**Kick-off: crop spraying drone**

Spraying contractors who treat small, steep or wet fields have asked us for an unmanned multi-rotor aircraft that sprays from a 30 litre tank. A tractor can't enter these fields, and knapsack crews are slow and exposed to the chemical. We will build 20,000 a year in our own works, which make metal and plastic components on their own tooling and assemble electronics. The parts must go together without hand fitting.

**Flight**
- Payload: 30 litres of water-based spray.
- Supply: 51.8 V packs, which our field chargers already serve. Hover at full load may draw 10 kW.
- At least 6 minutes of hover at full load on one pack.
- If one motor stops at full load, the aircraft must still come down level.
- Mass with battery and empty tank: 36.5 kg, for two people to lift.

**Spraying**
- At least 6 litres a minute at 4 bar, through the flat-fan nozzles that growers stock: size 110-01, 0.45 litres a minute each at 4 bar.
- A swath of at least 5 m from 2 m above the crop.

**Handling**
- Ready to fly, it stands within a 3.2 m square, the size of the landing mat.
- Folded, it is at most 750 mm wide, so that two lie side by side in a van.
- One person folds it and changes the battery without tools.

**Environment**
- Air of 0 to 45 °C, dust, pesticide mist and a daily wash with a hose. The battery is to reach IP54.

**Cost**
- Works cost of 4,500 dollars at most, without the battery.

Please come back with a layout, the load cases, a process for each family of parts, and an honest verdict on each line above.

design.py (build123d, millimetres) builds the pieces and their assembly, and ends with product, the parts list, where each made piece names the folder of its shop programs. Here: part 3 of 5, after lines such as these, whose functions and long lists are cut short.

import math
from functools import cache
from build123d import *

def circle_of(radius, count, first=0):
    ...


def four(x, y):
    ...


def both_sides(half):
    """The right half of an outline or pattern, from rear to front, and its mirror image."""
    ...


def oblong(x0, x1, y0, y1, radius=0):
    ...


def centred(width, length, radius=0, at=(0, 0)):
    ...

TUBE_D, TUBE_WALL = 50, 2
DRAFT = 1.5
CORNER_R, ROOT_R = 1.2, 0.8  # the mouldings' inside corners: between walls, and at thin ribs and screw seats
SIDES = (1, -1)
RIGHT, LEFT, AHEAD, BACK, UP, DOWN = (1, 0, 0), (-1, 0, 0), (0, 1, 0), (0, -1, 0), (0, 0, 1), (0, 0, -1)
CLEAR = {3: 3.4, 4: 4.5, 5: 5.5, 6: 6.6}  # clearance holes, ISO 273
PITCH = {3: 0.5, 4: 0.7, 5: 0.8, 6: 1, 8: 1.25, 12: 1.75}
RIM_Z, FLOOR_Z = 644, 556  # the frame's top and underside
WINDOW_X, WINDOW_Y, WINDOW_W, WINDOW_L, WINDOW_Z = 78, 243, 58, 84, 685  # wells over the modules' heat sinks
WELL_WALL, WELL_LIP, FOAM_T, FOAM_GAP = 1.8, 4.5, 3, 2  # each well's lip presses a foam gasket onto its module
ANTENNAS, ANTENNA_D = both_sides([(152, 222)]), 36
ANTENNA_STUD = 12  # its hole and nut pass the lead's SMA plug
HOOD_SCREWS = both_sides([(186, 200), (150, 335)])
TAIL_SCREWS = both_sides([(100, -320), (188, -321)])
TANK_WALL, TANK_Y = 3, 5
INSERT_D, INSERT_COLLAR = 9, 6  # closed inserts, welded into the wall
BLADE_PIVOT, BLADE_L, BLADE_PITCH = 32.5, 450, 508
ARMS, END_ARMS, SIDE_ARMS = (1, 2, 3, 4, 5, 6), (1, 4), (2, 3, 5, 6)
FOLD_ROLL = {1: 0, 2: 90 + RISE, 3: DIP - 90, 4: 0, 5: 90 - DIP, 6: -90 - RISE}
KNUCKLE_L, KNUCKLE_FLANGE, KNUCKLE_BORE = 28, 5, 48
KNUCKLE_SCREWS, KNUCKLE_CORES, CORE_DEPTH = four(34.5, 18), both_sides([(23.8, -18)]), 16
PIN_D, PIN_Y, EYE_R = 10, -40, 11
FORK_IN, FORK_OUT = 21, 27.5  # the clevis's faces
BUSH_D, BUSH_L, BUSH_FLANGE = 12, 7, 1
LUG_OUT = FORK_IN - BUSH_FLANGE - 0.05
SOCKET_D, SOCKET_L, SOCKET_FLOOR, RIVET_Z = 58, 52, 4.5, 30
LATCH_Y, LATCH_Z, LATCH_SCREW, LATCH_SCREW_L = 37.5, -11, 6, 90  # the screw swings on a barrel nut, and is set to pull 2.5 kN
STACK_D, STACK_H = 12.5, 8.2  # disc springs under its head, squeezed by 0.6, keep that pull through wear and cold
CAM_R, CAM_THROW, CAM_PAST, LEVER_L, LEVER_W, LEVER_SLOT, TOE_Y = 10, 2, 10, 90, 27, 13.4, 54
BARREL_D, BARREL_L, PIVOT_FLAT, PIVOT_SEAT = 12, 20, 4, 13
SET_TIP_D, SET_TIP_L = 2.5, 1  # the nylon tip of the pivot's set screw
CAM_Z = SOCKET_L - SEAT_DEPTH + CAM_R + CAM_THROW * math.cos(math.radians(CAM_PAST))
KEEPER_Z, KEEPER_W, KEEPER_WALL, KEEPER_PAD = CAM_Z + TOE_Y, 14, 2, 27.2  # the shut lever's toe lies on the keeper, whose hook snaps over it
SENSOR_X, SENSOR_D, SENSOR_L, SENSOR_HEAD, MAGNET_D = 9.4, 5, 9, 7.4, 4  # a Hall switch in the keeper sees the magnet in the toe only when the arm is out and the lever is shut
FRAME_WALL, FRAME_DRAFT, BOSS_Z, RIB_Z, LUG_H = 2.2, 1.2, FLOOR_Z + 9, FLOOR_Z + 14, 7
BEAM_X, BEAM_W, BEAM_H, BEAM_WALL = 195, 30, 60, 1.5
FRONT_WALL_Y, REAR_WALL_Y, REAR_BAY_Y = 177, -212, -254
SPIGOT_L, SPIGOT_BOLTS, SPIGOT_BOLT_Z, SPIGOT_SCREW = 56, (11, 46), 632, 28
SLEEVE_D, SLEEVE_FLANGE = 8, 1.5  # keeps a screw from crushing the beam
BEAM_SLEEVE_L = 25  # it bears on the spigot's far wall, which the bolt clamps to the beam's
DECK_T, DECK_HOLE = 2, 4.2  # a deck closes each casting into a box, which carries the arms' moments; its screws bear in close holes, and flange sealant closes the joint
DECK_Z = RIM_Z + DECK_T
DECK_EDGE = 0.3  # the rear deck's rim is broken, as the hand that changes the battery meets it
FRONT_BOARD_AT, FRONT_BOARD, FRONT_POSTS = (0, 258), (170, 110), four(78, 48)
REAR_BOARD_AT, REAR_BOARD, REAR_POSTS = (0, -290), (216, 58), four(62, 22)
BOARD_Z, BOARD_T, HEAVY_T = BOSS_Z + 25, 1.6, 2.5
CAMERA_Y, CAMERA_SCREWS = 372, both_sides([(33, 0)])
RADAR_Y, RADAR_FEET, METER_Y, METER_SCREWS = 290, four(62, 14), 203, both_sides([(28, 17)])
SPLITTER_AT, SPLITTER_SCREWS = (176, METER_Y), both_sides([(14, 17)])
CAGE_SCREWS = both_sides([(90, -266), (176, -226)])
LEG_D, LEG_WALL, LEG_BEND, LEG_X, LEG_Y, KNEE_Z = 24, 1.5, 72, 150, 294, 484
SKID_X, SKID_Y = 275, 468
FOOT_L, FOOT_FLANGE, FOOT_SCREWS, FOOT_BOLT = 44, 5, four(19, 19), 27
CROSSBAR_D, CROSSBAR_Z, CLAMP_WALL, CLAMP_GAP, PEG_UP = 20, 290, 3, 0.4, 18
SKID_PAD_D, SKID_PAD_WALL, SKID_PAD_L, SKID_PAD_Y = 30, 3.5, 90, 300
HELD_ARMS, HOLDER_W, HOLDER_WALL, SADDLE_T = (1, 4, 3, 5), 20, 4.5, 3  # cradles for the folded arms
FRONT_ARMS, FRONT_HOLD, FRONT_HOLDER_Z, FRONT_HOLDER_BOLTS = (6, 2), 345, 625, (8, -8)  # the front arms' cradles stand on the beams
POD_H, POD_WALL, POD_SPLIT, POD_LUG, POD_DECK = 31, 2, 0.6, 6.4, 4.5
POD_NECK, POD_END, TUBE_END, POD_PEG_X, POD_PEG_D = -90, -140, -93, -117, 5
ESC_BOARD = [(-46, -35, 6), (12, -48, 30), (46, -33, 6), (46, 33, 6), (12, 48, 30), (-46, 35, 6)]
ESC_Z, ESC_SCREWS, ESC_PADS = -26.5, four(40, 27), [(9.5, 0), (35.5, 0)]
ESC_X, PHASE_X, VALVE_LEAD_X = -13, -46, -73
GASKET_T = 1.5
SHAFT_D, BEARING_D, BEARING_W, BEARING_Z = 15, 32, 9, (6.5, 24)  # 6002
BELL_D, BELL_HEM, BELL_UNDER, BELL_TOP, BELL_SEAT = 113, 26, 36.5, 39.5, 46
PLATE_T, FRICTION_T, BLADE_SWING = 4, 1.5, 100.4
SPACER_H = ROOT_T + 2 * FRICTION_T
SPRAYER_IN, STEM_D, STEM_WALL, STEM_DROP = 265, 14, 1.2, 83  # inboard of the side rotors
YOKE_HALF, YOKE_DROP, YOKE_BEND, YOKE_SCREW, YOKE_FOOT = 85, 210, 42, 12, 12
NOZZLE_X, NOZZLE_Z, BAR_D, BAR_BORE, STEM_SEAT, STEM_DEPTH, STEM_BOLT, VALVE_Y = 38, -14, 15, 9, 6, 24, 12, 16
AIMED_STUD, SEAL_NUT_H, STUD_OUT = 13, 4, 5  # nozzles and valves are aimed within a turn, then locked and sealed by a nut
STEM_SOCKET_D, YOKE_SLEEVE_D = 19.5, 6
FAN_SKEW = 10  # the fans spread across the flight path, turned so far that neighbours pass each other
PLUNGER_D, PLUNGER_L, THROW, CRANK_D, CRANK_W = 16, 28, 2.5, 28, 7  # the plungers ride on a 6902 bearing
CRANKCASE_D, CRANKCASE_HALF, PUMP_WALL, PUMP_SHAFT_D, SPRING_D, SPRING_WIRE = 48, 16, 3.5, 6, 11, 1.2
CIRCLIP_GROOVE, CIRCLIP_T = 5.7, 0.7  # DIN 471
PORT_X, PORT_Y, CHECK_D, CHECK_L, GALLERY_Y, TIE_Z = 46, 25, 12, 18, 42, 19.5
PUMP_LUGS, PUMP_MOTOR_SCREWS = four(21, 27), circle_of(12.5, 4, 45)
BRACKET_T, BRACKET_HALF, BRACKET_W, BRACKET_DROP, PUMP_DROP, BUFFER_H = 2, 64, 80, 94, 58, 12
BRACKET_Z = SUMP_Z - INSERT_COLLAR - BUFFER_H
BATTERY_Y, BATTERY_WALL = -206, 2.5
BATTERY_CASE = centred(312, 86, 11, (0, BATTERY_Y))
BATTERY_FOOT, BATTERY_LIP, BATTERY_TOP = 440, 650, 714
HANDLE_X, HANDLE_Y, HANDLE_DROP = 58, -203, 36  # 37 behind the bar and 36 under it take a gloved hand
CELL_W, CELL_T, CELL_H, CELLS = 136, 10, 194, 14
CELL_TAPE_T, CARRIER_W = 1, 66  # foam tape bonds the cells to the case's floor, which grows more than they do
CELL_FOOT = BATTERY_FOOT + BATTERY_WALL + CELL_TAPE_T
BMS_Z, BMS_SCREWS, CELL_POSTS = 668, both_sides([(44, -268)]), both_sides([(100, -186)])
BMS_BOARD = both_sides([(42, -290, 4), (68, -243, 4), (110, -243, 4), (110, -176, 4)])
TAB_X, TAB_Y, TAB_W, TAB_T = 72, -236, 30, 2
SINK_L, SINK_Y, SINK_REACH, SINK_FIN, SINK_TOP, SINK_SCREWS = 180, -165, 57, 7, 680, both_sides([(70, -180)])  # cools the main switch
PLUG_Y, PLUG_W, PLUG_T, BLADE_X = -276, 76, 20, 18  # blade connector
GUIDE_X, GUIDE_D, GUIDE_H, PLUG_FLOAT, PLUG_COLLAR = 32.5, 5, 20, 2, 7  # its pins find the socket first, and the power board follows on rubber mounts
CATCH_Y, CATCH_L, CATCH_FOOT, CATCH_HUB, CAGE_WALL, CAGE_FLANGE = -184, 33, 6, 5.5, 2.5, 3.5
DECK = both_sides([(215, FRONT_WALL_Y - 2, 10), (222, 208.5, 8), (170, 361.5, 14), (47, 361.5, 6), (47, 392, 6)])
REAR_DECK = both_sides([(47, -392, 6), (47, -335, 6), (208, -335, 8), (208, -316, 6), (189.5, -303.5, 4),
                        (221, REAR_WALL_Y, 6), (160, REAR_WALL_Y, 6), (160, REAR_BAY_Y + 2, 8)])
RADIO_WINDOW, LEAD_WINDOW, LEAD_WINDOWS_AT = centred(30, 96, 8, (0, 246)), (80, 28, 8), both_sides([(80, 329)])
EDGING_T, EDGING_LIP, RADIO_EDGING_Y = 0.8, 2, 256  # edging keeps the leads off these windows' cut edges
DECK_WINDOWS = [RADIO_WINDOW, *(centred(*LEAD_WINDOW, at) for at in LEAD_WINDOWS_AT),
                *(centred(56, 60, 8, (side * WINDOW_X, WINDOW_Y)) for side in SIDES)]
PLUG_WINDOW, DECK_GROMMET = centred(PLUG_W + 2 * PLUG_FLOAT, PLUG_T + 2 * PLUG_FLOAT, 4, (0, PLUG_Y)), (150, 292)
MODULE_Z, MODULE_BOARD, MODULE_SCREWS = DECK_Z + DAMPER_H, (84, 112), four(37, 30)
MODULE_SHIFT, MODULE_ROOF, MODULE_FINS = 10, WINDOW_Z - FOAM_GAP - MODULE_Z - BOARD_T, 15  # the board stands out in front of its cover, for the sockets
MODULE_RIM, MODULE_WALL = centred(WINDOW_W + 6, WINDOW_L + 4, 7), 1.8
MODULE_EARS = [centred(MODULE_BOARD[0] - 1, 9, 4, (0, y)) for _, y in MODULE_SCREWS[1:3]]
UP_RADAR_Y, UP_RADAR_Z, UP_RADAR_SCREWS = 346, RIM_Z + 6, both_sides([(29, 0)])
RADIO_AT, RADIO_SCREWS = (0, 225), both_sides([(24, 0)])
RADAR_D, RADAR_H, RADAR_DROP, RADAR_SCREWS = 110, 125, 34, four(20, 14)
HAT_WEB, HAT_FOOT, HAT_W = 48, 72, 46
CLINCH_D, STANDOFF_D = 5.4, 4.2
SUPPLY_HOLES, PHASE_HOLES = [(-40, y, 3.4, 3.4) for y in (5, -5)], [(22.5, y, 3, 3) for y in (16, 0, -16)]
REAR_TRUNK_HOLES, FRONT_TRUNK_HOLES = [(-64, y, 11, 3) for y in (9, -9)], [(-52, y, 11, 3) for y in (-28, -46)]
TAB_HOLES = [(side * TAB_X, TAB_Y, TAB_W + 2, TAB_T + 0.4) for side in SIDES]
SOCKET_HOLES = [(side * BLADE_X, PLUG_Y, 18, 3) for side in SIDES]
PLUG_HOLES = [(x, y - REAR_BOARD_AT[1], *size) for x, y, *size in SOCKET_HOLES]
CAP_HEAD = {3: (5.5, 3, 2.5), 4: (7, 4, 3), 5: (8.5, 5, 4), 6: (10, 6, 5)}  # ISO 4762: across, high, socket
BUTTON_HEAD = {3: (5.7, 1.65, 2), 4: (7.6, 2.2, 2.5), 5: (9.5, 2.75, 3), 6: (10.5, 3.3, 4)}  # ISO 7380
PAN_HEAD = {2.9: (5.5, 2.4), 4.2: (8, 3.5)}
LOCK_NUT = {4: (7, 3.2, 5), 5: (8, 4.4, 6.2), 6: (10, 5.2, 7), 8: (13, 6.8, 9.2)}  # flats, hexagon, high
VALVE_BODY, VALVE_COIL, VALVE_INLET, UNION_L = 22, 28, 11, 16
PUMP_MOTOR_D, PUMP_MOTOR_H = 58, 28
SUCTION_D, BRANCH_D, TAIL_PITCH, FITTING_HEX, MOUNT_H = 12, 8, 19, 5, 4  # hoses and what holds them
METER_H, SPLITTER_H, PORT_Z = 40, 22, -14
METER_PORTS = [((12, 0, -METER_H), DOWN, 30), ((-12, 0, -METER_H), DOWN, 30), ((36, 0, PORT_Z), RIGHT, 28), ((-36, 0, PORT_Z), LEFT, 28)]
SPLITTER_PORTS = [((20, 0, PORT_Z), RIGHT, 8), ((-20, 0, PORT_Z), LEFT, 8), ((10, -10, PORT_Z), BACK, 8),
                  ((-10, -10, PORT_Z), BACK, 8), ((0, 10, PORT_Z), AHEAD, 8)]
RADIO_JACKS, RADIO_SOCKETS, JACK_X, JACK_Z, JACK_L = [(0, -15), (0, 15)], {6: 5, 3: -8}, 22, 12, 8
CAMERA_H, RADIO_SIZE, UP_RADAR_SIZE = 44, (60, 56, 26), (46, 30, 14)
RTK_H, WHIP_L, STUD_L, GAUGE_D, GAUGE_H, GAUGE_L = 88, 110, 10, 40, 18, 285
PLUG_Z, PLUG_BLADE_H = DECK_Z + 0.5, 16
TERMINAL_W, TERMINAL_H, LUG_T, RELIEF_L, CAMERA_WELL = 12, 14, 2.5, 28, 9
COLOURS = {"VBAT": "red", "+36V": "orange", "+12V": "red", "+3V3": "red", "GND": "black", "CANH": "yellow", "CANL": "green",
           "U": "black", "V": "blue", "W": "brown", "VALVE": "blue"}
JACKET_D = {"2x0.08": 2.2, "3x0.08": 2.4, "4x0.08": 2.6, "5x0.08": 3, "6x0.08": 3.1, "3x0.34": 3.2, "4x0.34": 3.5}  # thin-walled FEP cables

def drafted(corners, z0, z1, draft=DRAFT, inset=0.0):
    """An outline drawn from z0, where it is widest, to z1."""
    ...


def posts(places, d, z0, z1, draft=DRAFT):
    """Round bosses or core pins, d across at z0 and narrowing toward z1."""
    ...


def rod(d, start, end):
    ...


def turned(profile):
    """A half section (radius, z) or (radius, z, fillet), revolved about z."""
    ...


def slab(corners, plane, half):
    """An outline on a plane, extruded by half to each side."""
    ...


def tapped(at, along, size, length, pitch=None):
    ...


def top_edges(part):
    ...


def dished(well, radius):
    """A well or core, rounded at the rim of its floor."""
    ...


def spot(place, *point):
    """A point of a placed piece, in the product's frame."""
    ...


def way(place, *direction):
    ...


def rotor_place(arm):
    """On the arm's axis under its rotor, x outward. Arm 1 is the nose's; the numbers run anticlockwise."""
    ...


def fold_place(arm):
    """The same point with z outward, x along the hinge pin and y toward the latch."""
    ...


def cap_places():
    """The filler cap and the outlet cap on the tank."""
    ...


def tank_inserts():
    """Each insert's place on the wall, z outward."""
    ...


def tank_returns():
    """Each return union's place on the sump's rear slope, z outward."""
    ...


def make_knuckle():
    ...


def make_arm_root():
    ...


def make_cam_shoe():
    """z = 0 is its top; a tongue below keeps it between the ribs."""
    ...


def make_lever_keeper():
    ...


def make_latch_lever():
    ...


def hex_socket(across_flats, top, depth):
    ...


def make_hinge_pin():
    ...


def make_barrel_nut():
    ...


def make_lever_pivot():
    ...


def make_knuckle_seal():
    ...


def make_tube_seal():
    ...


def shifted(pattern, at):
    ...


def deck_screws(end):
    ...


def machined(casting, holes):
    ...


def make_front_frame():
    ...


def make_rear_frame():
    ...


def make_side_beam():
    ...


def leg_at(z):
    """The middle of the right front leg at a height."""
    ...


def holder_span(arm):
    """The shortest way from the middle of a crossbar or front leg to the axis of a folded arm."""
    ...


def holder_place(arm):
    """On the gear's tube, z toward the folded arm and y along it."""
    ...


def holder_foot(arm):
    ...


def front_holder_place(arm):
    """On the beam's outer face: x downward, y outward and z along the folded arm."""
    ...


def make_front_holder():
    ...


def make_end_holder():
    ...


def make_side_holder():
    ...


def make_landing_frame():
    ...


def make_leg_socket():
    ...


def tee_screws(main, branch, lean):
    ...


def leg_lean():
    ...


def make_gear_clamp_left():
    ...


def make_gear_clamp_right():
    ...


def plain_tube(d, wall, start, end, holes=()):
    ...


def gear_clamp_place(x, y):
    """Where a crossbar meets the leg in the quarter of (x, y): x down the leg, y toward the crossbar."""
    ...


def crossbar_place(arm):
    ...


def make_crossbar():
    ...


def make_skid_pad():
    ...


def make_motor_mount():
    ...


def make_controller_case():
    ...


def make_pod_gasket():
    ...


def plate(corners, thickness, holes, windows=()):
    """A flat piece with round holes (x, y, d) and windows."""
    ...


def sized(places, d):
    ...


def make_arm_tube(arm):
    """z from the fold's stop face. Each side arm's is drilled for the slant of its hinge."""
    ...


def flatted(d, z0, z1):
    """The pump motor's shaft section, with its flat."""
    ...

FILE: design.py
def sink_section():
    """(y, z): a finned wall, and a tongue under the board, with a ledge that sets the gap pad's squeeze."""
    back, end, ledge = SINK_Y - 2, SINK_Y - SINK_REACH, SINK_SCREWS[0][1]
    fins = [corner for z in range(BATTERY_LIP + 2, SINK_TOP - 5, 5)
            for corner in ((SINK_Y, z), (SINK_Y + SINK_FIN, z), (SINK_Y + SINK_FIN, z + 1.5), (SINK_Y, z + 1.5))]
    return [(back, BATTERY_LIP + 0.5), (SINK_Y, BATTERY_LIP + 0.5), *fins, (SINK_Y, SINK_TOP), (back, SINK_TOP), (back, BMS_Z - 1), (ledge + 3, BMS_Z - 1),
            (ledge + 3, BMS_Z), (ledge - 3, BMS_Z), (ledge - 3, BMS_Z - 1), (end, BMS_Z - 1), (end, BMS_Z - 2.5), (ledge - 3, BMS_Z - 4.5), (back, BMS_Z - 4.5)]


def battery_sink_holes():
    return [tapped((x, y, BMS_Z), DOWN, 3, 6) for x, y in SINK_SCREWS]


def make_battery_sink():
    return machined(slab([(*corner, 0) for corner in sink_section()], Plane.YZ, SINK_L / 2), battery_sink_holes())


def make_battery_handle():
    """A bar on two posts; z = 0 is the bar's underside."""
    feet, bar, drop = both_sides([(HANDLE_X, 0)]), centred(2 * HANDLE_X + 20, 20, 9.5), HANDLE_DROP
    with BuildPart() as handle:
        add(drafted(bar, 0, 13, 3))
        fillet(top_edges(handle), 5)
        add(posts(feet, 12.5, 0, -drop, 1))
        fillet(handle.faces().filter_by(Axis.Z).sort_by(Axis.Z)[-2].inner_wires().edges(), CORNER_R)
        channel = drafted(centred(2 * HANDLE_X - 13, 13.5, 2), -CORNER_R, 9.5, 3)
        add(channel.fillet(CORNER_R, top_edges(channel)), mode=Mode.SUBTRACT)
        add([*posts(feet, 3.5, -drop, 14 - drop, 0.5), *posts(feet, 5, 4, 14 - drop, 1), *(dished(well, ROOT_R) for well in posts(feet, 11, 13, 3, 3))], mode=Mode.SUBTRACT)
    return handle.part


def cage_form(inset):
    """The cage follows the battery's draft, with 0.6 of play."""
    taper = (BATTERY_LIP - FLOOR_Z) * math.tan(math.radians(1))
    return dished(drafted(BATTERY_CASE, FLOOR_Z, BATTERY_FOOT - CAGE_WALL + inset, 1, taper - 0.6 - CAGE_WALL + inset), CORNER_R + CAGE_WALL - inset)


def cage_windows():
    low, high = BATTERY_FOOT + 16, FLOOR_Z - 18
    return [[(x - 36, low, 5), (x + 36, low, 5), (x, high + 6, 5)] if k % 2 else [(x + 36, high, 5), (x - 36, high, 5), (x, low - 6, 5)]
            for k, x in enumerate(range(-100, 101, 50))]


def make_battery_cage():
    with BuildPart() as cage:
        add([cage_form(0), drafted(both_sides([(102, -274, 6), (112, -260, 6), (184, -260, 8), (184, -212, 8), (166, -158, 8)]),
                                   FLOOR_Z, FLOOR_Z - CAGE_FLANGE, 3)])
        fillet(cage.faces().filter_by(Axis.Z).sort_by(Axis.Z)[1].inner_wires().edges(), CORNER_R)
        add([cage_form(CAGE_WALL), *posts(CAGE_SCREWS, CLEAR[4], FLOOR_Z, FLOOR_Z - CAGE_FLANGE, -DRAFT)], mode=Mode.SUBTRACT)
        add([slab(window, Plane.XZ.offset(-BATTERY_Y), 50) for window in cage_windows()], mode=Mode.SUBTRACT)
        add([drafted(centred(76, 48, 8, (x, BATTERY_Y)), BATTERY_FOOT, BATTERY_FOOT - CAGE_WALL, 0) for x in (-92, 0, 92)], mode=Mode.SUBTRACT)
    return cage.part


def make_battery_catch():
    """A turn button; z = 0 is the finger's underside."""
    with BuildPart() as catch:
        add([drafted(oblong(-16, CATCH_L, -7, 7, 6), 0, 4, 3), *posts([(0, 0)], 13.5, 0, -CATCH_FOOT, 3), *posts([(0, 0)], 13, 4, CATCH_HUB, 3)])
        add([drafted(oblong(x0, x1, -1.4, 1.4, 1), 4, 12, 2) for x0, x1 in ((-15, -8), (8, CATCH_L - 2))])
        add([*posts([(0, 0)], 6.2, 0, CATCH_HUB, -0.6), *posts([(0, 0)], 6.2, 0, -CATCH_FOOT, -0.6)], mode=Mode.SUBTRACT)
    return catch.part


def module_feet():
    return both_sides(shifted(MODULE_SCREWS, (WINDOW_X, WINDOW_Y)))


def deck_standoffs():
    return shifted(UP_RADAR_SCREWS, (0, UP_RADAR_Y))


def deck_holes():
    return [*sized(deck_screws(1), DECK_HOLE), *sized(HOOD_SCREWS, CLINCH_D), *sized(ANTENNAS, ANTENNA_STUD + 0.2), (*DECK_GROMMET, 16),
            *sized(module_feet() + deck_standoffs(), STANDOFF_D), *sized(shifted(RADIO_SCREWS, RADIO_AT), CLEAR[3])]


def make_deck():
    return plate(DECK, DECK_T, deck_holes(), DECK_WINDOWS)


def rear_deck_holes():
    return [*sized(deck_screws(-1), DECK_HOLE), *sized(TAIL_SCREWS, CLINCH_D)]


def make_rear_deck():
    with BuildPart() as deck:
        add(plate(REAR_DECK, DECK_T, rear_deck_holes(), [PLUG_WINDOW]))
        chamfer([edge for face in deck.faces().filter_by(Axis.Z) for edge in face.outer_wire().edges()], DECK_EDGE)
    return deck.part


def module_form(inset):
    return drafted(MODULE_RIM, 0, MODULE_ROOF - inset, 2, inset)


def make_module_cover():
    """A finned cover; its rim sits on the board's ground plane and draws the heat from it."""
    with BuildPart() as cover:
        add(module_form(0))
        fillet(top_edges(cover), 2)
        add([drafted(ears, 0, 3, 3) for ears in MODULE_EARS])
        add([module_form(MODULE_WALL), *posts(MODULE_SCREWS, CLEAR[3], 0, 3, -5)], mode=Mode.SUBTRACT)
        with GridLocations(7.2, 0, 7, 1):
            add(drafted(centred(2.6, WINDOW_L - 2 * WELL_LIP - 3), MODULE_ROOF, MODULE_ROOF + MODULE_FINS, 2.5))
    return cover.part


def make_radar_bracket():
    """A hat section, its feet on z = 0."""
    t, web, foot = BRACKET_T, HAT_WEB, HAT_FOOT
    section = both_sides([(web, -RADAR_DROP, 2 * t), (web, -t, t), (foot, -t, 0), (foot, 0, 0), (web - t, 0, 2 * t), (web - t, t - RADAR_DROP, t)])
    with BuildPart() as bracket:
        add(slab(section, Plane.XZ, HAT_W / 2))
        fillet(bracket.edges().filter_by(Axis.Z).filter_by(lambda edge: abs(edge.center().X) > foot - 0.1), 3)
        add([*posts([*RADAR_FEET, *RADAR_SCREWS], CLEAR[4], 0, -RADAR_DROP, 0), *posts([(0, 0)], 16, 0, -RADAR_DROP, 0)], mode=Mode.SUBTRACT)
    return bracket.part


def slots(holes):
    return [centred(width, length, length / 2 - 0.01, (x, y)) for x, y, width, length in holes]

def make_controller_board():
    return plate(ESC_BOARD, BOARD_T, sized(ESC_SCREWS, 3.2), slots(SUPPLY_HOLES + PHASE_HOLES))


def make_power_board():
    return plate(centred(*REAR_BOARD, 4), HEAVY_T, sized(REAR_POSTS, 4.3), slots(PLUG_HOLES + REAR_TRUNK_HOLES))


def make_distribution_board():
    return plate(centred(*FRONT_BOARD, 4), HEAVY_T, sized(FRONT_POSTS, 4.3), slots(FRONT_TRUNK_HOLES))


def make_flight_board():
    return plate(centred(*MODULE_BOARD, 4, (0, MODULE_SHIFT)), BOARD_T, sized(MODULE_SCREWS, 3.2))


def make_spray_board():
    return make_flight_board()


def make_battery_board():
    return plate(BMS_BOARD, HEAVY_T, sized([*BMS_SCREWS, *CELL_POSTS, *SINK_SCREWS], 3.2), slots(TAB_HOLES + SOCKET_HOLES))


def body_of(adds, cuts=()):
    with BuildPart() as body:
        add(adds)
        for cut in cuts:
            add(cut, mode=Mode.SUBTRACT)
    return body.part


def disc(d, z0, z1, at=(0, 0)):
    return posts([at], d, z0, z1, 0)[0]


def block(width, length, z0, z1, radius=0, at=(0, 0)):
    return drafted(centred(width, length, radius, at), z0, z1, 0)


@cache
def make_cap_screw(size, length):
    d, high, key = CAP_HEAD[size]
    return body_of(turned([(0, -length), (size / 2, -length), (size / 2, 0), (d / 2, 0), (d / 2, high - 0.4), (d / 2 - 0.4, high), (0, high)]),
                   [hex_socket(key, high, high / 2)])


def make_set_screw(size, length):
    """Its length includes the nylon tip."""
    tip, end = SET_TIP_D / 2, SET_TIP_L - length
    return body_of(turned([(0, -length), (tip, -length), (tip, end), (0.35 * size, end), (size / 2, end + 0.15 * size), (size / 2, 0), (0, 0)]),
                   [hex_socket(size / 2, 0, 0.7 * size)])


@cache
def make_button_screw(size, length):
    d, high, key = BUTTON_HEAD[size]
    profile = [(0, -length), (size / 2, -length), (size / 2, 0), (d / 2, 0), (d / 2, 0.15 * high), (0.4 * d, 0.6 * high), (0.2 * d, high), (0, high)]
    return body_of(turned(profile), [hex_socket(key, high, high / 2)])


@cache
def make_tapping_screw(size, length):
    d, high = PAN_HEAD[size]
    profile = [(0, -length), (0.1 * size, -length), (size / 2, 0.8 * size - length), (size / 2, 0), (d / 2, 0), (d / 2, high, high / 2), (0, high)]
    return body_of(turned(profile), [block(size, 0.8, high / 2, high), block(0.8, size, high / 2, high)])


def make_shoulder_screw(d, length, size, thread, head, high):
    return body_of([disc(size, -thread, 0), disc(d, 0, length), disc(head, length, length + high)], [hex_socket(d / 2, length + high, 0.6 * high)])


@cache
def make_lock_nut(size):
    flats, hexagon, high = LOCK_NUT[size]
    return body_of([hex_socket(flats, hexagon, hexagon), disc(0.9 * flats, hexagon, high)], [disc(size, 0, high)])


def make_thin_nut(size, flats, high):
    return body_of(hex_socket(flats, high, high), [disc(size, 0, high)])


def make_ring(bore, d, thickness):
    return plain_tube(d, (d - bore) / 2, 0, thickness)


def make_flanged_sleeve(bore, d, length, flange, thickness):
    return body_of([disc(d, -length, 0), disc(flange, 0, thickness)], [disc(bore, -length, thickness)])


def make_beam_sleeve(length):
    return make_flanged_sleeve(5.3, SLEEVE_D, length, 14, SLEEVE_FLANGE)


def make_blind_rivet(grip=5.75):
    return body_of(turned([(0, -grip - 4), (2.2, -grip - 4), (2.9, -grip - 1.6, 1), (2, -grip), (2, 0),
                           (4.2, 0), (4.2, 0.6), (1.2, 1.7), (1.2, 0.5), (0, 0.5)]))


def make_grommet(panel, bore):
    return body_of(turned([(bore / 2, -panel - 2), (9.7, -panel - 2, 1), (9.7, -panel), (8, -panel), (8, 0), (10.5, 0), (10.5, 2, 1), (bore / 2, 2)]))


def make_edging(window):
    """A channel round a window's edge; the deck's top lies on z = 0."""
    under = -DECK_T - EDGING_T
    with BuildPart() as edging:
        add(drafted(window, under, EDGING_T, 0))
        add([drafted(window, z, z + EDGING_T, 0, -EDGING_LIP) for z in (under, 0)])
        add(drafted(window, under, EDGING_T, 0, EDGING_T), mode=Mode.SUBTRACT)
    return edging.part


def make_radio_edging():
    """It ends in front of the radio, which lies over the rest of its window."""
    with BuildPart() as edging:
        add(make_edging(RADIO_WINDOW))
        split(bisect_by=Plane((0, RADIO_EDGING_Y, 0), z_dir=AHEAD))
    return edging.part


def make_board_standoff():
    high = BOARD_Z - BOSS_Z
    return body_of([hex_socket(7, high, high), disc(4, -8, 0)], [disc(4, high - 8, high)])


def make_saddle_washer(tube):
    return body_of(disc(18, tube / 4 + 2.5, tube / 2 + SADDLE_T), [rod(tube, (-20, 0, 0), (20, 0, 0)), disc(5.3, 0, tube)])


def make_tank_insert():
    return body_of([disc(16, 0, INSERT_COLLAR), disc(INSERT_D, -8, 0)], [disc(5, -6, INSERT_COLLAR)])


def make_rubber_buffer(d, high, size, stud, depth):
    return body_of([disc(d, 0, high), disc(size, -stud, 0)], [disc(size, high - depth, high)])


def make_trunk_terminal():
    return body_of([block(TERMINAL_W, TERMINAL_W, 0, TERMINAL_H, 1), block(10.7, 2.7, -HEAVY_T - 1, 0, 1.3)], [disc(6, 3, TERMINAL_H)])


def make_circlip():
    return body_of([disc(8.2, 0, CIRCLIP_T, (0.3, 0)), block(3, 5.6, 0, CIRCLIP_T, 1, (-4, 0))],
                   [disc(CIRCLIP_GROOVE, 0, CIRCLIP_T), block(6, 0.8, 0, CIRCLIP_T, 0, (-3, 0)), *posts([(-4.2, 1.6), (-4.2, -1.6)], 1.2, 0, CIRCLIP_T, 0)])


def make_lock_sensor():
    """z = 0 is its face; the head is countersunk."""
    r, head = SENSOR_D / 2, SENSOR_HEAD / 2
    return body_of(turned([(0, -SENSOR_L), (r, -SENSOR_L), (r, r - head), (head, 0), (0, 0)]))


def union(hose, start, direction):
    """A compression joint with its nut, for a hose of this outside diameter."""
    r = hose / 2
    nut = turned([(0, -2), (r + 0.5, -2), (r + 0.5, 5), (r + 2.5, 5), (r + 2.5, UNION_L - 2), (r + 1, UNION_L), (0, UNION_L)])
    return nut.moved(Plane(start, z_dir=direction).location)


def plumbed(body, ports, cuts):
    """A block with a union on each port (start, direction, depth of its bore)."""
    bores = [rod(BRANCH_D - 2, Vector(start) - Vector(out) * depth, Vector(start) + Vector(out) * UNION_L) for start, out, depth in ports]
    return body_of([*body, *(union(BRANCH_D, start, out) for start, out, _ in ports)], [*cuts, *bores])


def make_hose_fitting(hose):
    return body_of([disc(10, -8, 0), hex_socket(14, FITTING_HEX, FITTING_HEX), union(hose, (0, 0, FITTING_HEX), UP)], [disc(6, -8, 30)])


def make_relief_valve():
    """Drawn shut. Its button lifts the poppet by hand, to bleed air or let the pressure off."""
    body = turned([(0, FITTING_HEX), (10, FITTING_HEX, 1), (10, RELIEF_L, 2), (0, RELIEF_L)])
    return body_of([disc(10, -8, 0), hex_socket(14, FITTING_HEX, FITTING_HEX), body, rod(9, (0, 0, 18), (15, 0, 18)), union(BRANCH_D, (0, 0, RELIEF_L), UP)],
                   [disc(6, -8, 10), disc(6, 14, RELIEF_L + UNION_L)])


def make_suction_damper():
    dome = turned([(0, FITTING_HEX), (17, FITTING_HEX, 5), (17, 14), (19, 14), (19, 18), (17, 18), (17, 30, 10), (0, 30)])
    return body_of([disc(10, -8, 0), hex_socket(14, FITTING_HEX, FITTING_HEX), dome], [disc(7, -8, 14)])


def make_return_union():
    return body_of([disc(INSERT_D, -5, 0), disc(18, 0, 3), union(BRANCH_D, (0, 0, 3), UP)], [disc(6, -5, 30)])


def make_screw_plug(size, length, collar, key):
    return body_of([disc(size, -length, 0), disc(collar, 0, 3.5)], [hex_socket(key, 3.5, 5)])


def make_strainer():
    """Its rim, on z = 0, is the outlet's gasket."""
    cage = turned([(0, -6), (18, -6), (18, 0), (23.8, 0), (23.8, 2.5), (21.03, 2.5), (21.03, 12), (19, 14), (18, 72), (0, 72)])
    tails = [(0, side * TAIL_PITCH / 2) for side in SIDES]
    return body_of([cage, *(union(SUCTION_D, (x, y, -6), DOWN) for x, y in tails)],
                   [disc(32, -3, 70), *posts(tails, 8, -30, 0, 0), *(block(*plan, z, z + 20) for plan in ((50, 16), (16, 50)) for z in (24, 47))])


def make_cap_vent():
    return body_of(turned([(2, -9), (5.5, -9), (6.4, -2.6), (6, -2.6), (6, 0), (11, 0), (11, 3, 2), (2, 3)]))


def make_float_gauge():
    head = turned([(0, -8), (11.5, -8), (12.6, -TANK_WALL - 0.1), (12, -TANK_WALL - 0.1), (12, 0), (GAUGE_D / 2, 0),
                   (GAUGE_D / 2, 4, 1.5), (14, 4), (14, GAUGE_H, 3), (0, GAUGE_H)])
    return body_of([head, disc(8, -GAUGE_L, 0), turned(oblong(3, 11, 4 - GAUGE_L, 34 - GAUGE_L, 3))])


def make_pump_stator():
    return body_of([disc(44, 0, 6), disc(12, -3, 20), disc(50, 9, 22)], [disc(PUMP_SHAFT_D + 0.1, -3, 22), *posts(PUMP_MOTOR_SCREWS, 3, 0, 6, 0)])


def make_pump_rotor():
    r, top, groove = PUMP_MOTOR_D / 2, PUMP_MOTOR_H, -CRANKCASE_HALF - CRANK_W / 2
    bell = turned([(0, -3), (3, -3), (3, 22.1), (6, 22.1), (6, top - 3), (25.5, top - 3), (25.5, 7), (r, 7), (r, top, 2), (0, top)])
    return body_of([bell, disc(PUMP_SHAFT_D, CRANK_W / 2 - CRANKCASE_HALF, 0), disc(9, -4, -3.1), flatted(PUMP_SHAFT_D, groove - 2.5, -5)],
                   [*posts(circle_of(17, 6), 10, top - 3, top, 0), turned(oblong(CIRCLIP_GROOVE / 2, 4, groove - CIRCLIP_T - 0.1, groove))])


def make_solenoid_valve():
    """z = 0 is the shoulder of its outlet's thread; the inlet points to +y."""
    top = VALVE_BODY + VALVE_COIL
    coil = turned([(0, VALVE_BODY), (12, VALVE_BODY, 1), (12, top, 2), (0, top)])
    return body_of([disc(10, -AIMED_STUD, 0), block(VALVE_BODY, VALVE_BODY, 0, VALVE_BODY, 4), coil, union(BRANCH_D, (0, VALVE_BODY / 2, VALVE_INLET), AHEAD)],
                   [disc(5, -AIMED_STUD, VALVE_INLET + 4), rod(4.5, (0, 0, VALVE_INLET), (0, 40, VALVE_INLET))])


def make_nozzle():
    return body_of([disc(10, -AIMED_STUD, 0), disc(21, 0, 13), block(31, 4, 2, 13, 1.5), turned([(0, 13), (6, 13), (6, 20, 2), (0, 20)])],
                   [disc(5, -AIMED_STUD, 16), disc(1, 16, 20), block(14, 1, 18, 20)])


def make_flow_meter():
    """Two channels, in from below and out at the sides; it hangs under z = 0."""
    return plumbed([block(72, 24, -METER_H, 0, 6), block(70, 30, -3, 0, 5, (0, 9))], METER_PORTS, posts(METER_SCREWS, CLEAR[4], -3, 0, 0))


def make_splitter():
    chamber = block(30, 10, PORT_Z - 4, PORT_Z + 4, 1)
    return plumbed([block(40, 20, -SPLITTER_H, 0, 4), block(39, 28, -3, 0, 5, (0, 9))], SPLITTER_PORTS, [*posts(SPLITTER_SCREWS, CLEAR[4], -3, 0, 0), chamber])


def make_tie_mount():
    """The bundle lies along x."""
    return body_of([block(12.5, 12.5, 0, 1.2, 1), block(7, 6, 1.2, MOUNT_H)], [block(4, 8, 1.2, 2.8)])


def make_camera():
    """It hangs under z = 0 and looks toward +y, with two lamps on each side of the lens."""
    z = 12 - CAMERA_H
    lamps = [rod(7, (side * x, 13, z), (side * x, 15, z)) for side in SIDES for x in (13.5, 21.5)]
    return body_of([block(56, 28, -CAMERA_H, 0, 2.5), block(80, 16, -3, 0, 6), rod(18, (0, 0, z), (0, 20, z))],
                   [disc(22, -CAMERA_WELL, 0), rod(13, (0, 18, z), (0, 20, z)), *lamps, *posts(CAMERA_SCREWS, CLEAR[4], -3, 0, 0)])


def make_radar():
    r = RADAR_D / 2
    return body_of(turned([(0, -RADAR_H), (r - 1, -RADAR_H, 48), (r - 1, -24), (r, -24), (r, 0, 5), (0, 0)]), posts(RADAR_SCREWS, 4, -8, 0, 0))


def make_upward_radar():
    width, length, high = UP_RADAR_SIZE
    return body_of([block(width, length, 0, high, 5), block(68, 12, 0, 2.5, 5)], posts(UP_RADAR_SCREWS, CLEAR[3], 0, 3, 0))


def make_radio():
    """Two SMA jacks below; two more, and two JST GH sockets, in front."""
    width, length, high = RADIO_SIZE
    jacks = [*posts(RADIO_JACKS, 6.3, -JACK_L, 0, 0), *(rod(6.3, (side * JACK_X, 0, JACK_Z), (side * JACK_X, length / 2 + JACK_L, JACK_Z)) for side in SIDES)]
    sockets = [block(1.25 * pins + 1.5, 7, JACK_Z - 2.2, JACK_Z + 2.2, 0, (x, length / 2)) for pins, x in RADIO_SOCKETS.items()]
    return body_of([block(width, length, 0, high, 3), *jacks],
                   [*posts(RADIO_SCREWS, 3, 0, 6, 0), *sockets, *(block(3, length, high - 3, high, 0, (x, 0)) for x in range(-21, 22, 7))])


def make_satellite_antenna():
    r, stud = ANTENNA_D / 2, ANTENNA_STUD / 2
    return body_of(turned([(0, -STUD_L), (stud, -STUD_L), (stud, 0), (10, 0), (10, 24), (r, 34), (r, RTK_H, 9), (0, RTK_H)]))


def make_link_antenna():
    stud = ANTENNA_STUD / 2
    return body_of(turned([(0, -STUD_L), (stud, -STUD_L), (stud, 0), (9, 0), (9, 18), (6, 22), (4.5, WHIP_L, 4), (0, WHIP_L)]))


def make_cell_stack():
    """Two rows of seven pouch cells under the carrier of their busbars."""
    top = CELL_FOOT + CELL_H
    with BuildPart() as stack:
        with Locations((0, BATTERY_Y)), GridLocations(CELL_W + 4, CELL_T, 2, CELLS // 2):
            add(block(CELL_W, CELL_T, CELL_FOOT, top, 3))
        add([block(2 * CELL_W, CARRIER_W, top, top + 4, 4, (0, BATTERY_Y)), *posts(CELL_POSTS, 7, top, BMS_Z, 0)])
        add([block(TAB_W, TAB_T, top, BMS_Z + HEAVY_T + 2, 0, (side * TAB_X, TAB_Y)) for side in SIDES])
        add(posts(CELL_POSTS, 3, BMS_Z - 8, BMS_Z, 0), mode=Mode.SUBTRACT)
    return stack.part


def make_cell_tape():
    return body_of(block(2 * CELL_W, CARRIER_W, -CELL_TAPE_T, 0, 4))


def make_battery_plug():
    """It stands through the rear deck; its collar presses a gasket against the deck from below."""
    collar, tip, r = RIM_Z - FOAM_GAP, PLUG_Z + PLUG_BLADE_H, GUIDE_D / 2
    with BuildPart() as plug:
        add([block(PLUG_W, PLUG_T, BOARD_Z + HEAVY_T, PLUG_Z, 3), block(PLUG_W + 2 * PLUG_COLLAR, PLUG_T + 2 * PLUG_COLLAR, collar - 3, collar, 8)])
        for side in SIDES:
            blade = centred(18, 3, 0, (side * BLADE_X, 0))
            add([drafted(blade, PLUG_Z, tip - 2, 0), drafted(blade, tip - 2, tip, 25)])
            add(turned([(0, 0), (r, 0), (r, GUIDE_H - 4), (0.8, GUIDE_H), (0, GUIDE_H)]).moved(Pos(side * GUIDE_X, 0, PLUG_Z)))
    return plug.part


def make_battery_socket():
    """Its funnels catch the guide pins from 3 off centre."""
    mouth, r = PLUG_Z + 0.5, GUIDE_D / 2 + 0.1
    with BuildPart() as socket:
        add(block(PLUG_W, PLUG_T, mouth, BMS_Z, 3))
        for side in SIDES:
            slot = centred(19, 3.1, 0, (side * BLADE_X, 0))
            add([drafted(slot, mouth, mouth + PLUG_BLADE_H + 1, 0), drafted(slot, mouth + 1.5, mouth, -25)], mode=Mode.SUBTRACT)
            add(turned([(0, 0), (r + 1.4, 0), (r, 2), (r, GUIDE_H), (0, GUIDE_H)]).moved(Pos(side * GUIDE_X, 0, mouth)), mode=Mode.SUBTRACT)
    return socket.part


def make_power_button():
    return body_of(turned([(0, -14), (8, -14), (8, 0), (9, 0), (9, 2, 0.8), (6, 2), (6, 1.5), (0, 1.5)]))


def nest(*levels):
    """Every place of the last level, in every place of the levels before it."""
    places = [Location()]
    for level in levels:
        places = [outer * inner for outer in places for inner in (level if isinstance(level, list) else [level])]
    return places


def each(piece, *levels):
    return [place * piece for place in nest(*levels)]


def upright(pattern, z):
    return [Pos(x, y, z) for x, y in pattern]


def hanging(pattern, z):
    return [Pos(x, y, z) * Rot(180, 0, 0) for x, y in pattern]


def facing(x, y=0, z=0):
    """At this point, with z turned along x and away from x = 0."""
    return Pos(x, y, z) * Rot(0, math.copysign(90, x), 0)


def sprayer_places(arm):
    """An arm's nozzle bodies: z up, and the valve toward +y. Those of the side arms stand askew, to pass the other arm in folding."""
    if arm in END_ARMS:
        return [rotor_place(arm) * Pos(0, side * YOKE_HALF, -YOKE_DROP - STEM_SEAT) * Rot(0, 0, 90) for side in SIDES]
    return [rotor_place(arm) * Pos(-SPRAYER_IN, 0, -STEM_DROP - STEM_SEAT) * Rot(0, 0, -135 if FOLD_ROLL[arm] > 0 else -45)]


def saddle_place(arm):
    """The holder's place, with x along the gear's tube."""
    start, end = holder_span(arm)
    down = leg_at(0) - leg_at(100)
    return Plane(start, x_dir=(1, 0, 0) if arm in END_ARMS else (math.copysign(down.X, start.X), down.Y, down.Z), z_dir=end - start).location


def pump_place(side):
    return Plane((side * (BRACKET_HALF + CRANKCASE_HALF), TANK_Y, BRACKET_Z - PUMP_DROP), x_dir=(0, -side, 0), z_dir=(-side, 0, 0)).location


def manifold_places(side):
    """The suction manifold lies below; the delivery manifold above opens forward."""
    x, y, z = pump_place(side).position
    return [Plane((x, y, z - GALLERY_Y), x_dir=(0, -side, 0), z_dir=UP).location, Plane((x, y, z + GALLERY_Y), x_dir=(0, 1, 0), z_dir=DOWN).location]


def mount_places():
    """The tie mounts of one side, by name: the piece that each sticks to, its place, the way of the bundle and the way off the face."""
    beam, lean = RIM_Z - BEAM_H, math.tan(math.radians(FRAME_DRAFT))
    return {"nose": ("Front frame", (64, 338, FLOOR_Z), AHEAD, DOWN), "tail": ("Rear frame", (80, -322, FLOOR_Z), BACK, DOWN),
            "hip": ("Rear frame", (202, -225, FLOOR_Z), (0.8, -0.6, 0), DOWN), "floor": ("Front frame", (107, 290, FLOOR_Z + FRAME_WALL), BACK, UP),
            "cage": ("Battery cage", (167, -246, FLOOR_Z - CAGE_FLANGE), (-0.6, -0.8, 0), DOWN),
            "front wall": ("Front frame", (120, FRONT_WALL_Y + FRAME_WALL + 20 * lean, RIM_Z - 20), LEFT, (0, 1, lean)),
            "rear wall": ("Rear frame", (132, REAR_BAY_Y - FRAME_WALL - 20 * lean, RIM_Z - 20), RIGHT, (0, -1, lean)),
            "inner 1": ("Side beam", (BEAM_X - 7, 60, beam), BACK, DOWN), "inner 2": ("Side beam", (BEAM_X - 7, -85, beam), BACK, DOWN),
            "outer 1": ("Side beam", (BEAM_X + 7, 45, beam), BACK, DOWN), "outer 2": ("Side beam", (BEAM_X + 7, -100, beam), BACK, DOWN)}


def sided(side, *points):
    """Points of the right side, mirrored for the left."""
    return [[side * x, y, z] for x, y, z in points]


def share(name, k=1, count=1):
    """The copies of a piece that belong to the k-th of like sub-assemblies."""
    return [f"{name}-{count * (k - 1) + n}" for n in range(1, count + 1)]


def shares(k, counts):
    return [copy for name, count in counts.items() for copy in share(name, k, count)]


def put(copies, direction=None, travel=30, frame=Location(), **more):
    step = {"put": [copies] if isinstance(copies, str) else copies, **more}
    return {**step, "from": way(frame, *direction), "travel": travel} if direction else step


def made(name, material, finish):
    return {"folder": name.lower().replace(" ", "_"), "material": material, "finish": finish}


def unit(name, material, finish, grams, *threads, **more):
    return {"bought": name, "material": material, "finish": finish, "grams": grams, **({"threads": list(threads)} if threads else {}), **more}


def thread(male, d, z0, z1, at=(0, 0), pitch=None):
    return {"male": male, "d": d, "pitch": pitch or PITCH[d], "from": [*at, z0], "to": [*at, z1]}


def joint(name, kind, on, place, axis=UP, **more):
    return {"name": name, "type": kind, "on": on, "moves": name, "at": spot(place, 0, 0, 0), "axis": way(place, *axis), **more}


def on_board(copy, reference, **more):
    return {"board": copy, "ref": reference, **more}


def end_on(copy, by, place, at, out, **more):
    return {"on": copy, "by": by, "at": spot(place, *at), "out": way(place, *out), **more}


def hold(place, at, along, **how):
    return {**how, "at": spot(place, *at), "along": way(place, *along)}


def spots(place, *points):
    return [spot(place, *point) for point in points]


def colour_of(net):
    return COLOURS.get(net.split("_")[0]) or COLOURS.get(net[:-1], "white")


def pin_to_pin(nets, size, amps, start="a", finish="b", first=1):
    """One wire for each net, from the pins of start, first onward, to those of finish."""
    return [[net, f"{start}.{first + k}", f"{finish}.{k + 1}", f"{size} {colour_of(net)}", amps] for k, net in enumerate(nets)]


def lead(name, after, a, via, b, wires, cover, **holds):
    return {"name": name, "after": after, "ends": {"a": a, "b": b}, "holds": holds, "runs": [{"via": ["a", *via, "b"], "cover": cover}], "wires": wires}


def cores_of(nets, amps, first=1):
    return [[net, str(first + k), str(k + 1), colour_of(net), amps] for k, net in enumerate(nets)]


def jacketed(nets, amps, start="a", finish="b", first=1, kind="{} cable", area=0.08):
    """One core for each net in a round jacket, which a seal or potting closes on."""
    size = f"{len(nets)}x{area}"
    return {"kind": kind.format(size), "d": JACKET_D[size], "from": start, "to": finish, "cores": cores_of(nets, amps, first)}


def cable_run(name, after, a, via, b, cable, **holds):
    return {"name": name, "after": after, "ends": {"a": a, "b": b}, "holds": holds, "runs": [["a", *via, "b"]], "cables": [cable]}


def ready_made(name, after, a, via, b, kind, d, **holds):
    return cable_run(name, after, a, via, b, {"kind": kind, "d": d, "from": "a", "to": "b"}, **holds)


def port(copy, place, start, out, _=None):
    """A hose's end in the mouth of a union."""
    return end_on(copy, "fitting", place, tuple(Vector(start) + Vector(out) * UNION_L), out)


if __name__ == "__main__":
    FLIP, TURN = Rot(180, 0, 0), Rot(0, 0, 180)
    BOTH_WAYS, PORTS = [Location(), TURN], both_sides([(PORT_X, 0)])
    FOLDS, PODS = [fold_place(arm) for arm in ARMS], [rotor_place(arm) for arm in ARMS]
    LINKS, LEVERS = nest(FOLDS, Pos(0, LATCH_Y, LATCH_Z)), nest(FOLDS, Pos(0, LATCH_Y, CAM_Z) * Rot(90, 180, 0))
    MOTORS, CONTROLLERS = nest(PODS, Pos(0, 0, POD_H)), nest(PODS, Pos(ESC_X, 0, ESC_Z))
    HUBS = [Pos(motor.position) * Rot(0, 0, 90 if arm in END_ARMS else 0) for arm, motor in zip(ARMS, MOTORS)]
    PIVOTS = nest(BOTH_WAYS, Pos(BLADE_PIVOT, 0, BELL_SEAT + PLATE_T + SPACER_H / 2))
    BEARINGS, SHAFT_FOOT = [Pos(0, 0, z) for z in BEARING_Z], BEARING_Z[0] - 0.5
    YOKES, STEMS = [rotor_place(arm) for arm in END_ARMS], [rotor_place(arm) * Pos(-SPRAYER_IN, 0, 0) for arm in SIDE_ARMS]
    STEM_CLAMPS, GEAR_CLAMPS = nest(STEMS, Rot(-90, 0, 0)), [gear_clamp_place(x, y) for x, y in four(1, 1)]
    STEM_SCREWS, GEAR_SCREWS, CLAMP_LUG = tee_screws(TUBE_D, STEM_D, 0), tee_screws(LEG_D, CROSSBAR_D, leg_lean()), CLAMP_GAP + 3.6
    SPRAYERS, SPRAYER_ARMS = [place for arm in ARMS for place in sprayer_places(arm)], [arm for arm in ARMS for _ in sprayer_places(arm)]
    VALVES, SOCKET_SIDE = nest(SPRAYERS, Pos(0, VALVE_Y + STUD_OUT, 0) * Rot(90, 180, 0)), STEM_SOCKET_D / 2 - 0.26
    FEET, FOOT_SIDE = hanging(four(LEG_X, LEG_Y), FLOOR_Z), LEG_D / 2 + 5.25
    HOLDERS = [holder_place(arm) * Pos(0, 0, holder_foot(arm)) for arm in HELD_ARMS]
    BEAM_BOLTS = [Pos(side * BEAM_X, 0) * facing(BEAM_W / 2, wall - end * along, SPIGOT_BOLT_Z)
                  for side in SIDES for end, wall in ((1, FRONT_WALL_Y), (-1, REAR_WALL_Y)) for along in SPIGOT_BOLTS]
    BOARD_POSTS = [*shifted(FRONT_POSTS, FRONT_BOARD_AT), *shifted(REAR_POSTS, REAR_BOARD_AT)]
    CAMERAS, RADAR, METER = nest(BOTH_WAYS, Pos(0, CAMERA_Y, FLOOR_Z)), Pos(0, RADAR_Y, FLOOR_Z), Pos(0, METER_Y, FLOOR_Z)
    SPLITTERS, MODULES = upright(both_sides([SPLITTER_AT]), FLOOR_Z), upright(both_sides([(WINDOW_X, WINDOW_Y)]), MODULE_Z)
    RADIO, UP_RADAR = Pos(*RADIO_AT, DECK_Z), Pos(0, UP_RADAR_Y, UP_RADAR_Z)
    IN_TANK, INSERTS = Pos(0, TANK_Y, 0), [wall.location for wall in tank_inserts()]
    FILLER, OUTLET = nest(IN_TANK, list(cap_places()))
    PUMPS, BARRELS = [pump_place(side) for side in SIDES], [Rot(0, 90, 0), Rot(0, -90, 0)]
    MANIFOLDS = [place for side in SIDES for place in manifold_places(side)]
    CATCHES = [Pos(side * BEAM_X, CATCH_Y, RIM_Z) * Rot(0, 0, 90 + 90 * side) for side in SIDES]
    BUTTON, VALVE_LEAD = Pos(0, PLUG_Y + 8, BATTERY_TOP), FLIP * Pos(VALVE_LEAD_X, 0, POD_H)
    NOZZLES = [Pos(seat.position) * Rot(0, 0, FAN_SKEW) * FLIP for seat in nest(SPRAYERS, upright(both_sides([(NOZZLE_X, 0)]), NOZZLE_Z - STUD_OUT))]
    KNUCKLE_SEALS, TUBE_SEALS = nest(FOLDS, Pos(0, 0, -KNUCKLE_L)), nest(PODS, facing(TUBE_END))
    SENSORS = nest(FOLDS, Pos(-SENSOR_X, KEEPER_PAD - 0.3, KEEPER_Z) * Rot(-90, 0, 0))
    FRONT_HOLDERS, RETURNS = [front_holder_place(arm) for arm in FRONT_ARMS], nest(IN_TANK, [wall.location for wall in tank_returns()])
    HOLDER_BOLTS = nest(FRONT_HOLDERS, [Pos(x, 0, 0) * Rot(-90, 0, 0) for x in FRONT_HOLDER_BOLTS])
    TERMINALS = [Pos(*at, BOARD_Z + HEAVY_T) * Pos(x, y) for at, holes in ((REAR_BOARD_AT, REAR_TRUNK_HOLES), (FRONT_BOARD_AT, FRONT_TRUNK_HOLES)) for x, y, *_ in holes]

    MOUNTS = {(name, side): Plane(*map(tuple, sided(side, *place))).location for side in SIDES for name, (_, *place) in mount_places().items()}

    assembly = Compound(children=[
        Location() * make_front_frame(),  # Front frame-1
        Location() * make_rear_frame(),  # Rear frame-1
        *each(make_side_beam(), upright(both_sides([(BEAM_X, 0)]), 0)),  # Side beam
        *each(make_beam_sleeve(BEAM_SLEEVE_L), BEAM_BOLTS),  # Beam sleeve
        *each(make_cap_screw(5, 40), BEAM_BOLTS, Pos(0, 0, SLEEVE_FLANGE)),  # Beam bolt
        *each(make_ring(5.3, 10, 1), BEAM_BOLTS, Pos(0, 0, -BEAM_W) * FLIP),  # Beam washer
        *each(make_lock_nut(5), BEAM_BOLTS, Pos(0, 0, -BEAM_W - 1) * FLIP),  # Beam nut
        *each(make_button_screw(4, 8), hanging(both_sides([(BEAM_X, REAR_WALL_Y + SPIGOT_SCREW), (BEAM_X, FRONT_WALL_Y - SPIGOT_SCREW)]), RIM_Z - BEAM_H)),  # Beam screw
        *each(make_leg_socket(), FEET),  # Leg socket
        *each(make_cap_screw(5, 14), FEET, upright(FOOT_SCREWS, FOOT_FLANGE)),  # Socket screw
        *each(make_landing_frame(), BOTH_WAYS),  # Landing frame
        *each(make_cap_screw(5, 45), FEET, facing(FOOT_SIDE, 0, FOOT_BOLT)),  # Leg bolt
        *each(make_lock_nut(5), FEET, facing(-FOOT_SIDE, 0, FOOT_BOLT)),  # Leg nut
        *each(make_skid_pad(), BOTH_WAYS, [Pos(SKID_X, end * SKID_PAD_Y, SKID_PAD_D / 2) * Rot(90, 0, 0) for end in SIDES]),  # Skid pad
        *each(make_crossbar(), [crossbar_place(arm) for arm in END_ARMS]),  # Crossbar
        *each(make_gear_clamp_left(), GEAR_CLAMPS),  # Gear clamp left
        *each(make_gear_clamp_right(), GEAR_CLAMPS, Rot(0, 180, 0)),  # Gear clamp right
        *each(make_cap_screw(4, 14), GEAR_CLAMPS, upright(GEAR_SCREWS, CLAMP_LUG)),  # Gear clamp screw
        *each(make_lock_nut(4), GEAR_CLAMPS, hanging(GEAR_SCREWS, -CLAMP_LUG)),  # Gear clamp nut
        *each(make_end_holder(), HOLDERS[:2], Rot(90, 0, 0)),  # End holder
        *each(make_side_holder(), HOLDERS[2:], Rot(90, 0, 0)),  # Side holder
        *each(make_saddle_washer(CROSSBAR_D), [saddle_place(arm) for arm in HELD_ARMS[:2]]),  # End saddle washer
        *each(make_saddle_washer(LEG_D), [saddle_place(arm) for arm in HELD_ARMS[2:]]),  # Side saddle washer
        *each(make_cap_screw(5, 40), [holder_place(arm) * Pos(0, 0, SADDLE_T - holder_foot(arm)) * FLIP for arm in HELD_ARMS]),  # Holder screw
        *each(make_lock_nut(5), HOLDERS, Pos(0, 0, HOLDER_WALL)),  # Holder nut
        *each(make_front_holder(), FRONT_HOLDERS),  # Front holder
        *each(make_beam_sleeve(BEAM_W), HOLDER_BOLTS, Pos(0, 0, -BEAM_W) * FLIP),  # Front holder sleeve
        *each(make_button_screw(5, 45), HOLDER_BOLTS, Pos(0, 0, -BEAM_W - SLEEVE_FLANGE) * FLIP),  # Front holder screw
        *each(make_lock_nut(5), HOLDER_BOLTS, Pos(0, 0, HOLDER_WALL)),  # Front holder nut
        *each(make_knuckle(), FOLDS),  # Knuckle
        *each(make_cap_screw(5, 16), FOLDS, upright(KNUCKLE_SCREWS, KNUCKLE_FLANGE - KNUCKLE_L)),  # Knuckle screw
        *each(make_lock_sensor(), SENSORS),  # Lock sensor
        *each(body_of(disc(MAGNET_D, 0, 3)), LEVERS, Pos(SENSOR_X, TOE_Y, KEEPER_PAD - LATCH_Y + 0.2)),  # Lock magnet
        *each(make_knuckle_seal(), KNUCKLE_SEALS),  # Knuckle seal
        *each(make_hinge_pin(), FOLDS, facing(FORK_OUT, PIN_Y)),  # Hinge pin
        *each(make_ring(8.4, 16, 1.6), FOLDS, facing(-FORK_OUT, PIN_Y)),  # Hinge washer
        *each(make_lock_nut(8), FOLDS, facing(-FORK_OUT - 1.6, PIN_Y)),  # Hinge nut
        *each(make_flanged_sleeve(PIN_D + 0.04, BUSH_D + 0.04, BUSH_L - BUSH_FLANGE, 18, BUSH_FLANGE), FOLDS, [facing(side * LUG_OUT, PIN_Y) for side in SIDES]),  # Hinge bush
        *each(make_barrel_nut(), LINKS, Rot(90, 0, 0)),  # Barrel nut
        *each(make_cap_screw(LATCH_SCREW, LATCH_SCREW_L), FOLDS, Pos(0, LATCH_Y, CAM_Z + PIVOT_FLAT + STACK_H)),  # Latch screw
        *each(make_ring(LATCH_SCREW + 0.2, STACK_D, STACK_H), FOLDS, Pos(0, LATCH_Y, CAM_Z + PIVOT_FLAT)),  # Latch spring stack
        *each(make_cam_shoe(), FOLDS, Pos(0, 0, SOCKET_L)),  # Cam shoe
        *each(make_lever_keeper(), FOLDS, Pos(0, 0, KEEPER_Z)),  # Lever keeper
        *each(make_lever_pivot(), FOLDS, Pos(0, LATCH_Y, CAM_Z)),  # Lever pivot
        *each(make_set_screw(4, 8), FOLDS, facing(LATCH_SCREW / 2 + 8, LATCH_Y, CAM_Z)),  # Pivot set screw
        *each(make_latch_lever(), LEVERS),  # Latch lever
        *each(make_arm_root(), FOLDS),  # Arm root
        *each(make_arm_tube(1), [fold_place(arm) for arm in END_ARMS]),  # Short tube
        fold_place(2) * make_arm_tube(2),  # Front left tube-1
        fold_place(3) * make_arm_tube(3),  # Rear left tube-1
        fold_place(5) * make_arm_tube(5),  # Rear right tube-1
        fold_place(6) * make_arm_tube(6),  # Front right tube-1
        *each(make_blind_rivet(), FOLDS, [facing(side * (SOCKET_D / 2 - 0.45), 0, RIVET_Z) for side in SIDES]),  # Root rivet
        *each(make_tube_seal(), TUBE_SEALS),  # Tube seal
        *each(make_motor_mount(), PODS),  # Motor mount
        *each(make_pod_gasket(), PODS, Pos(0, 0, -GASKET_T / 2)),  # Pod gasket
        *each(make_controller_case(), PODS, FLIP),  # Controller case
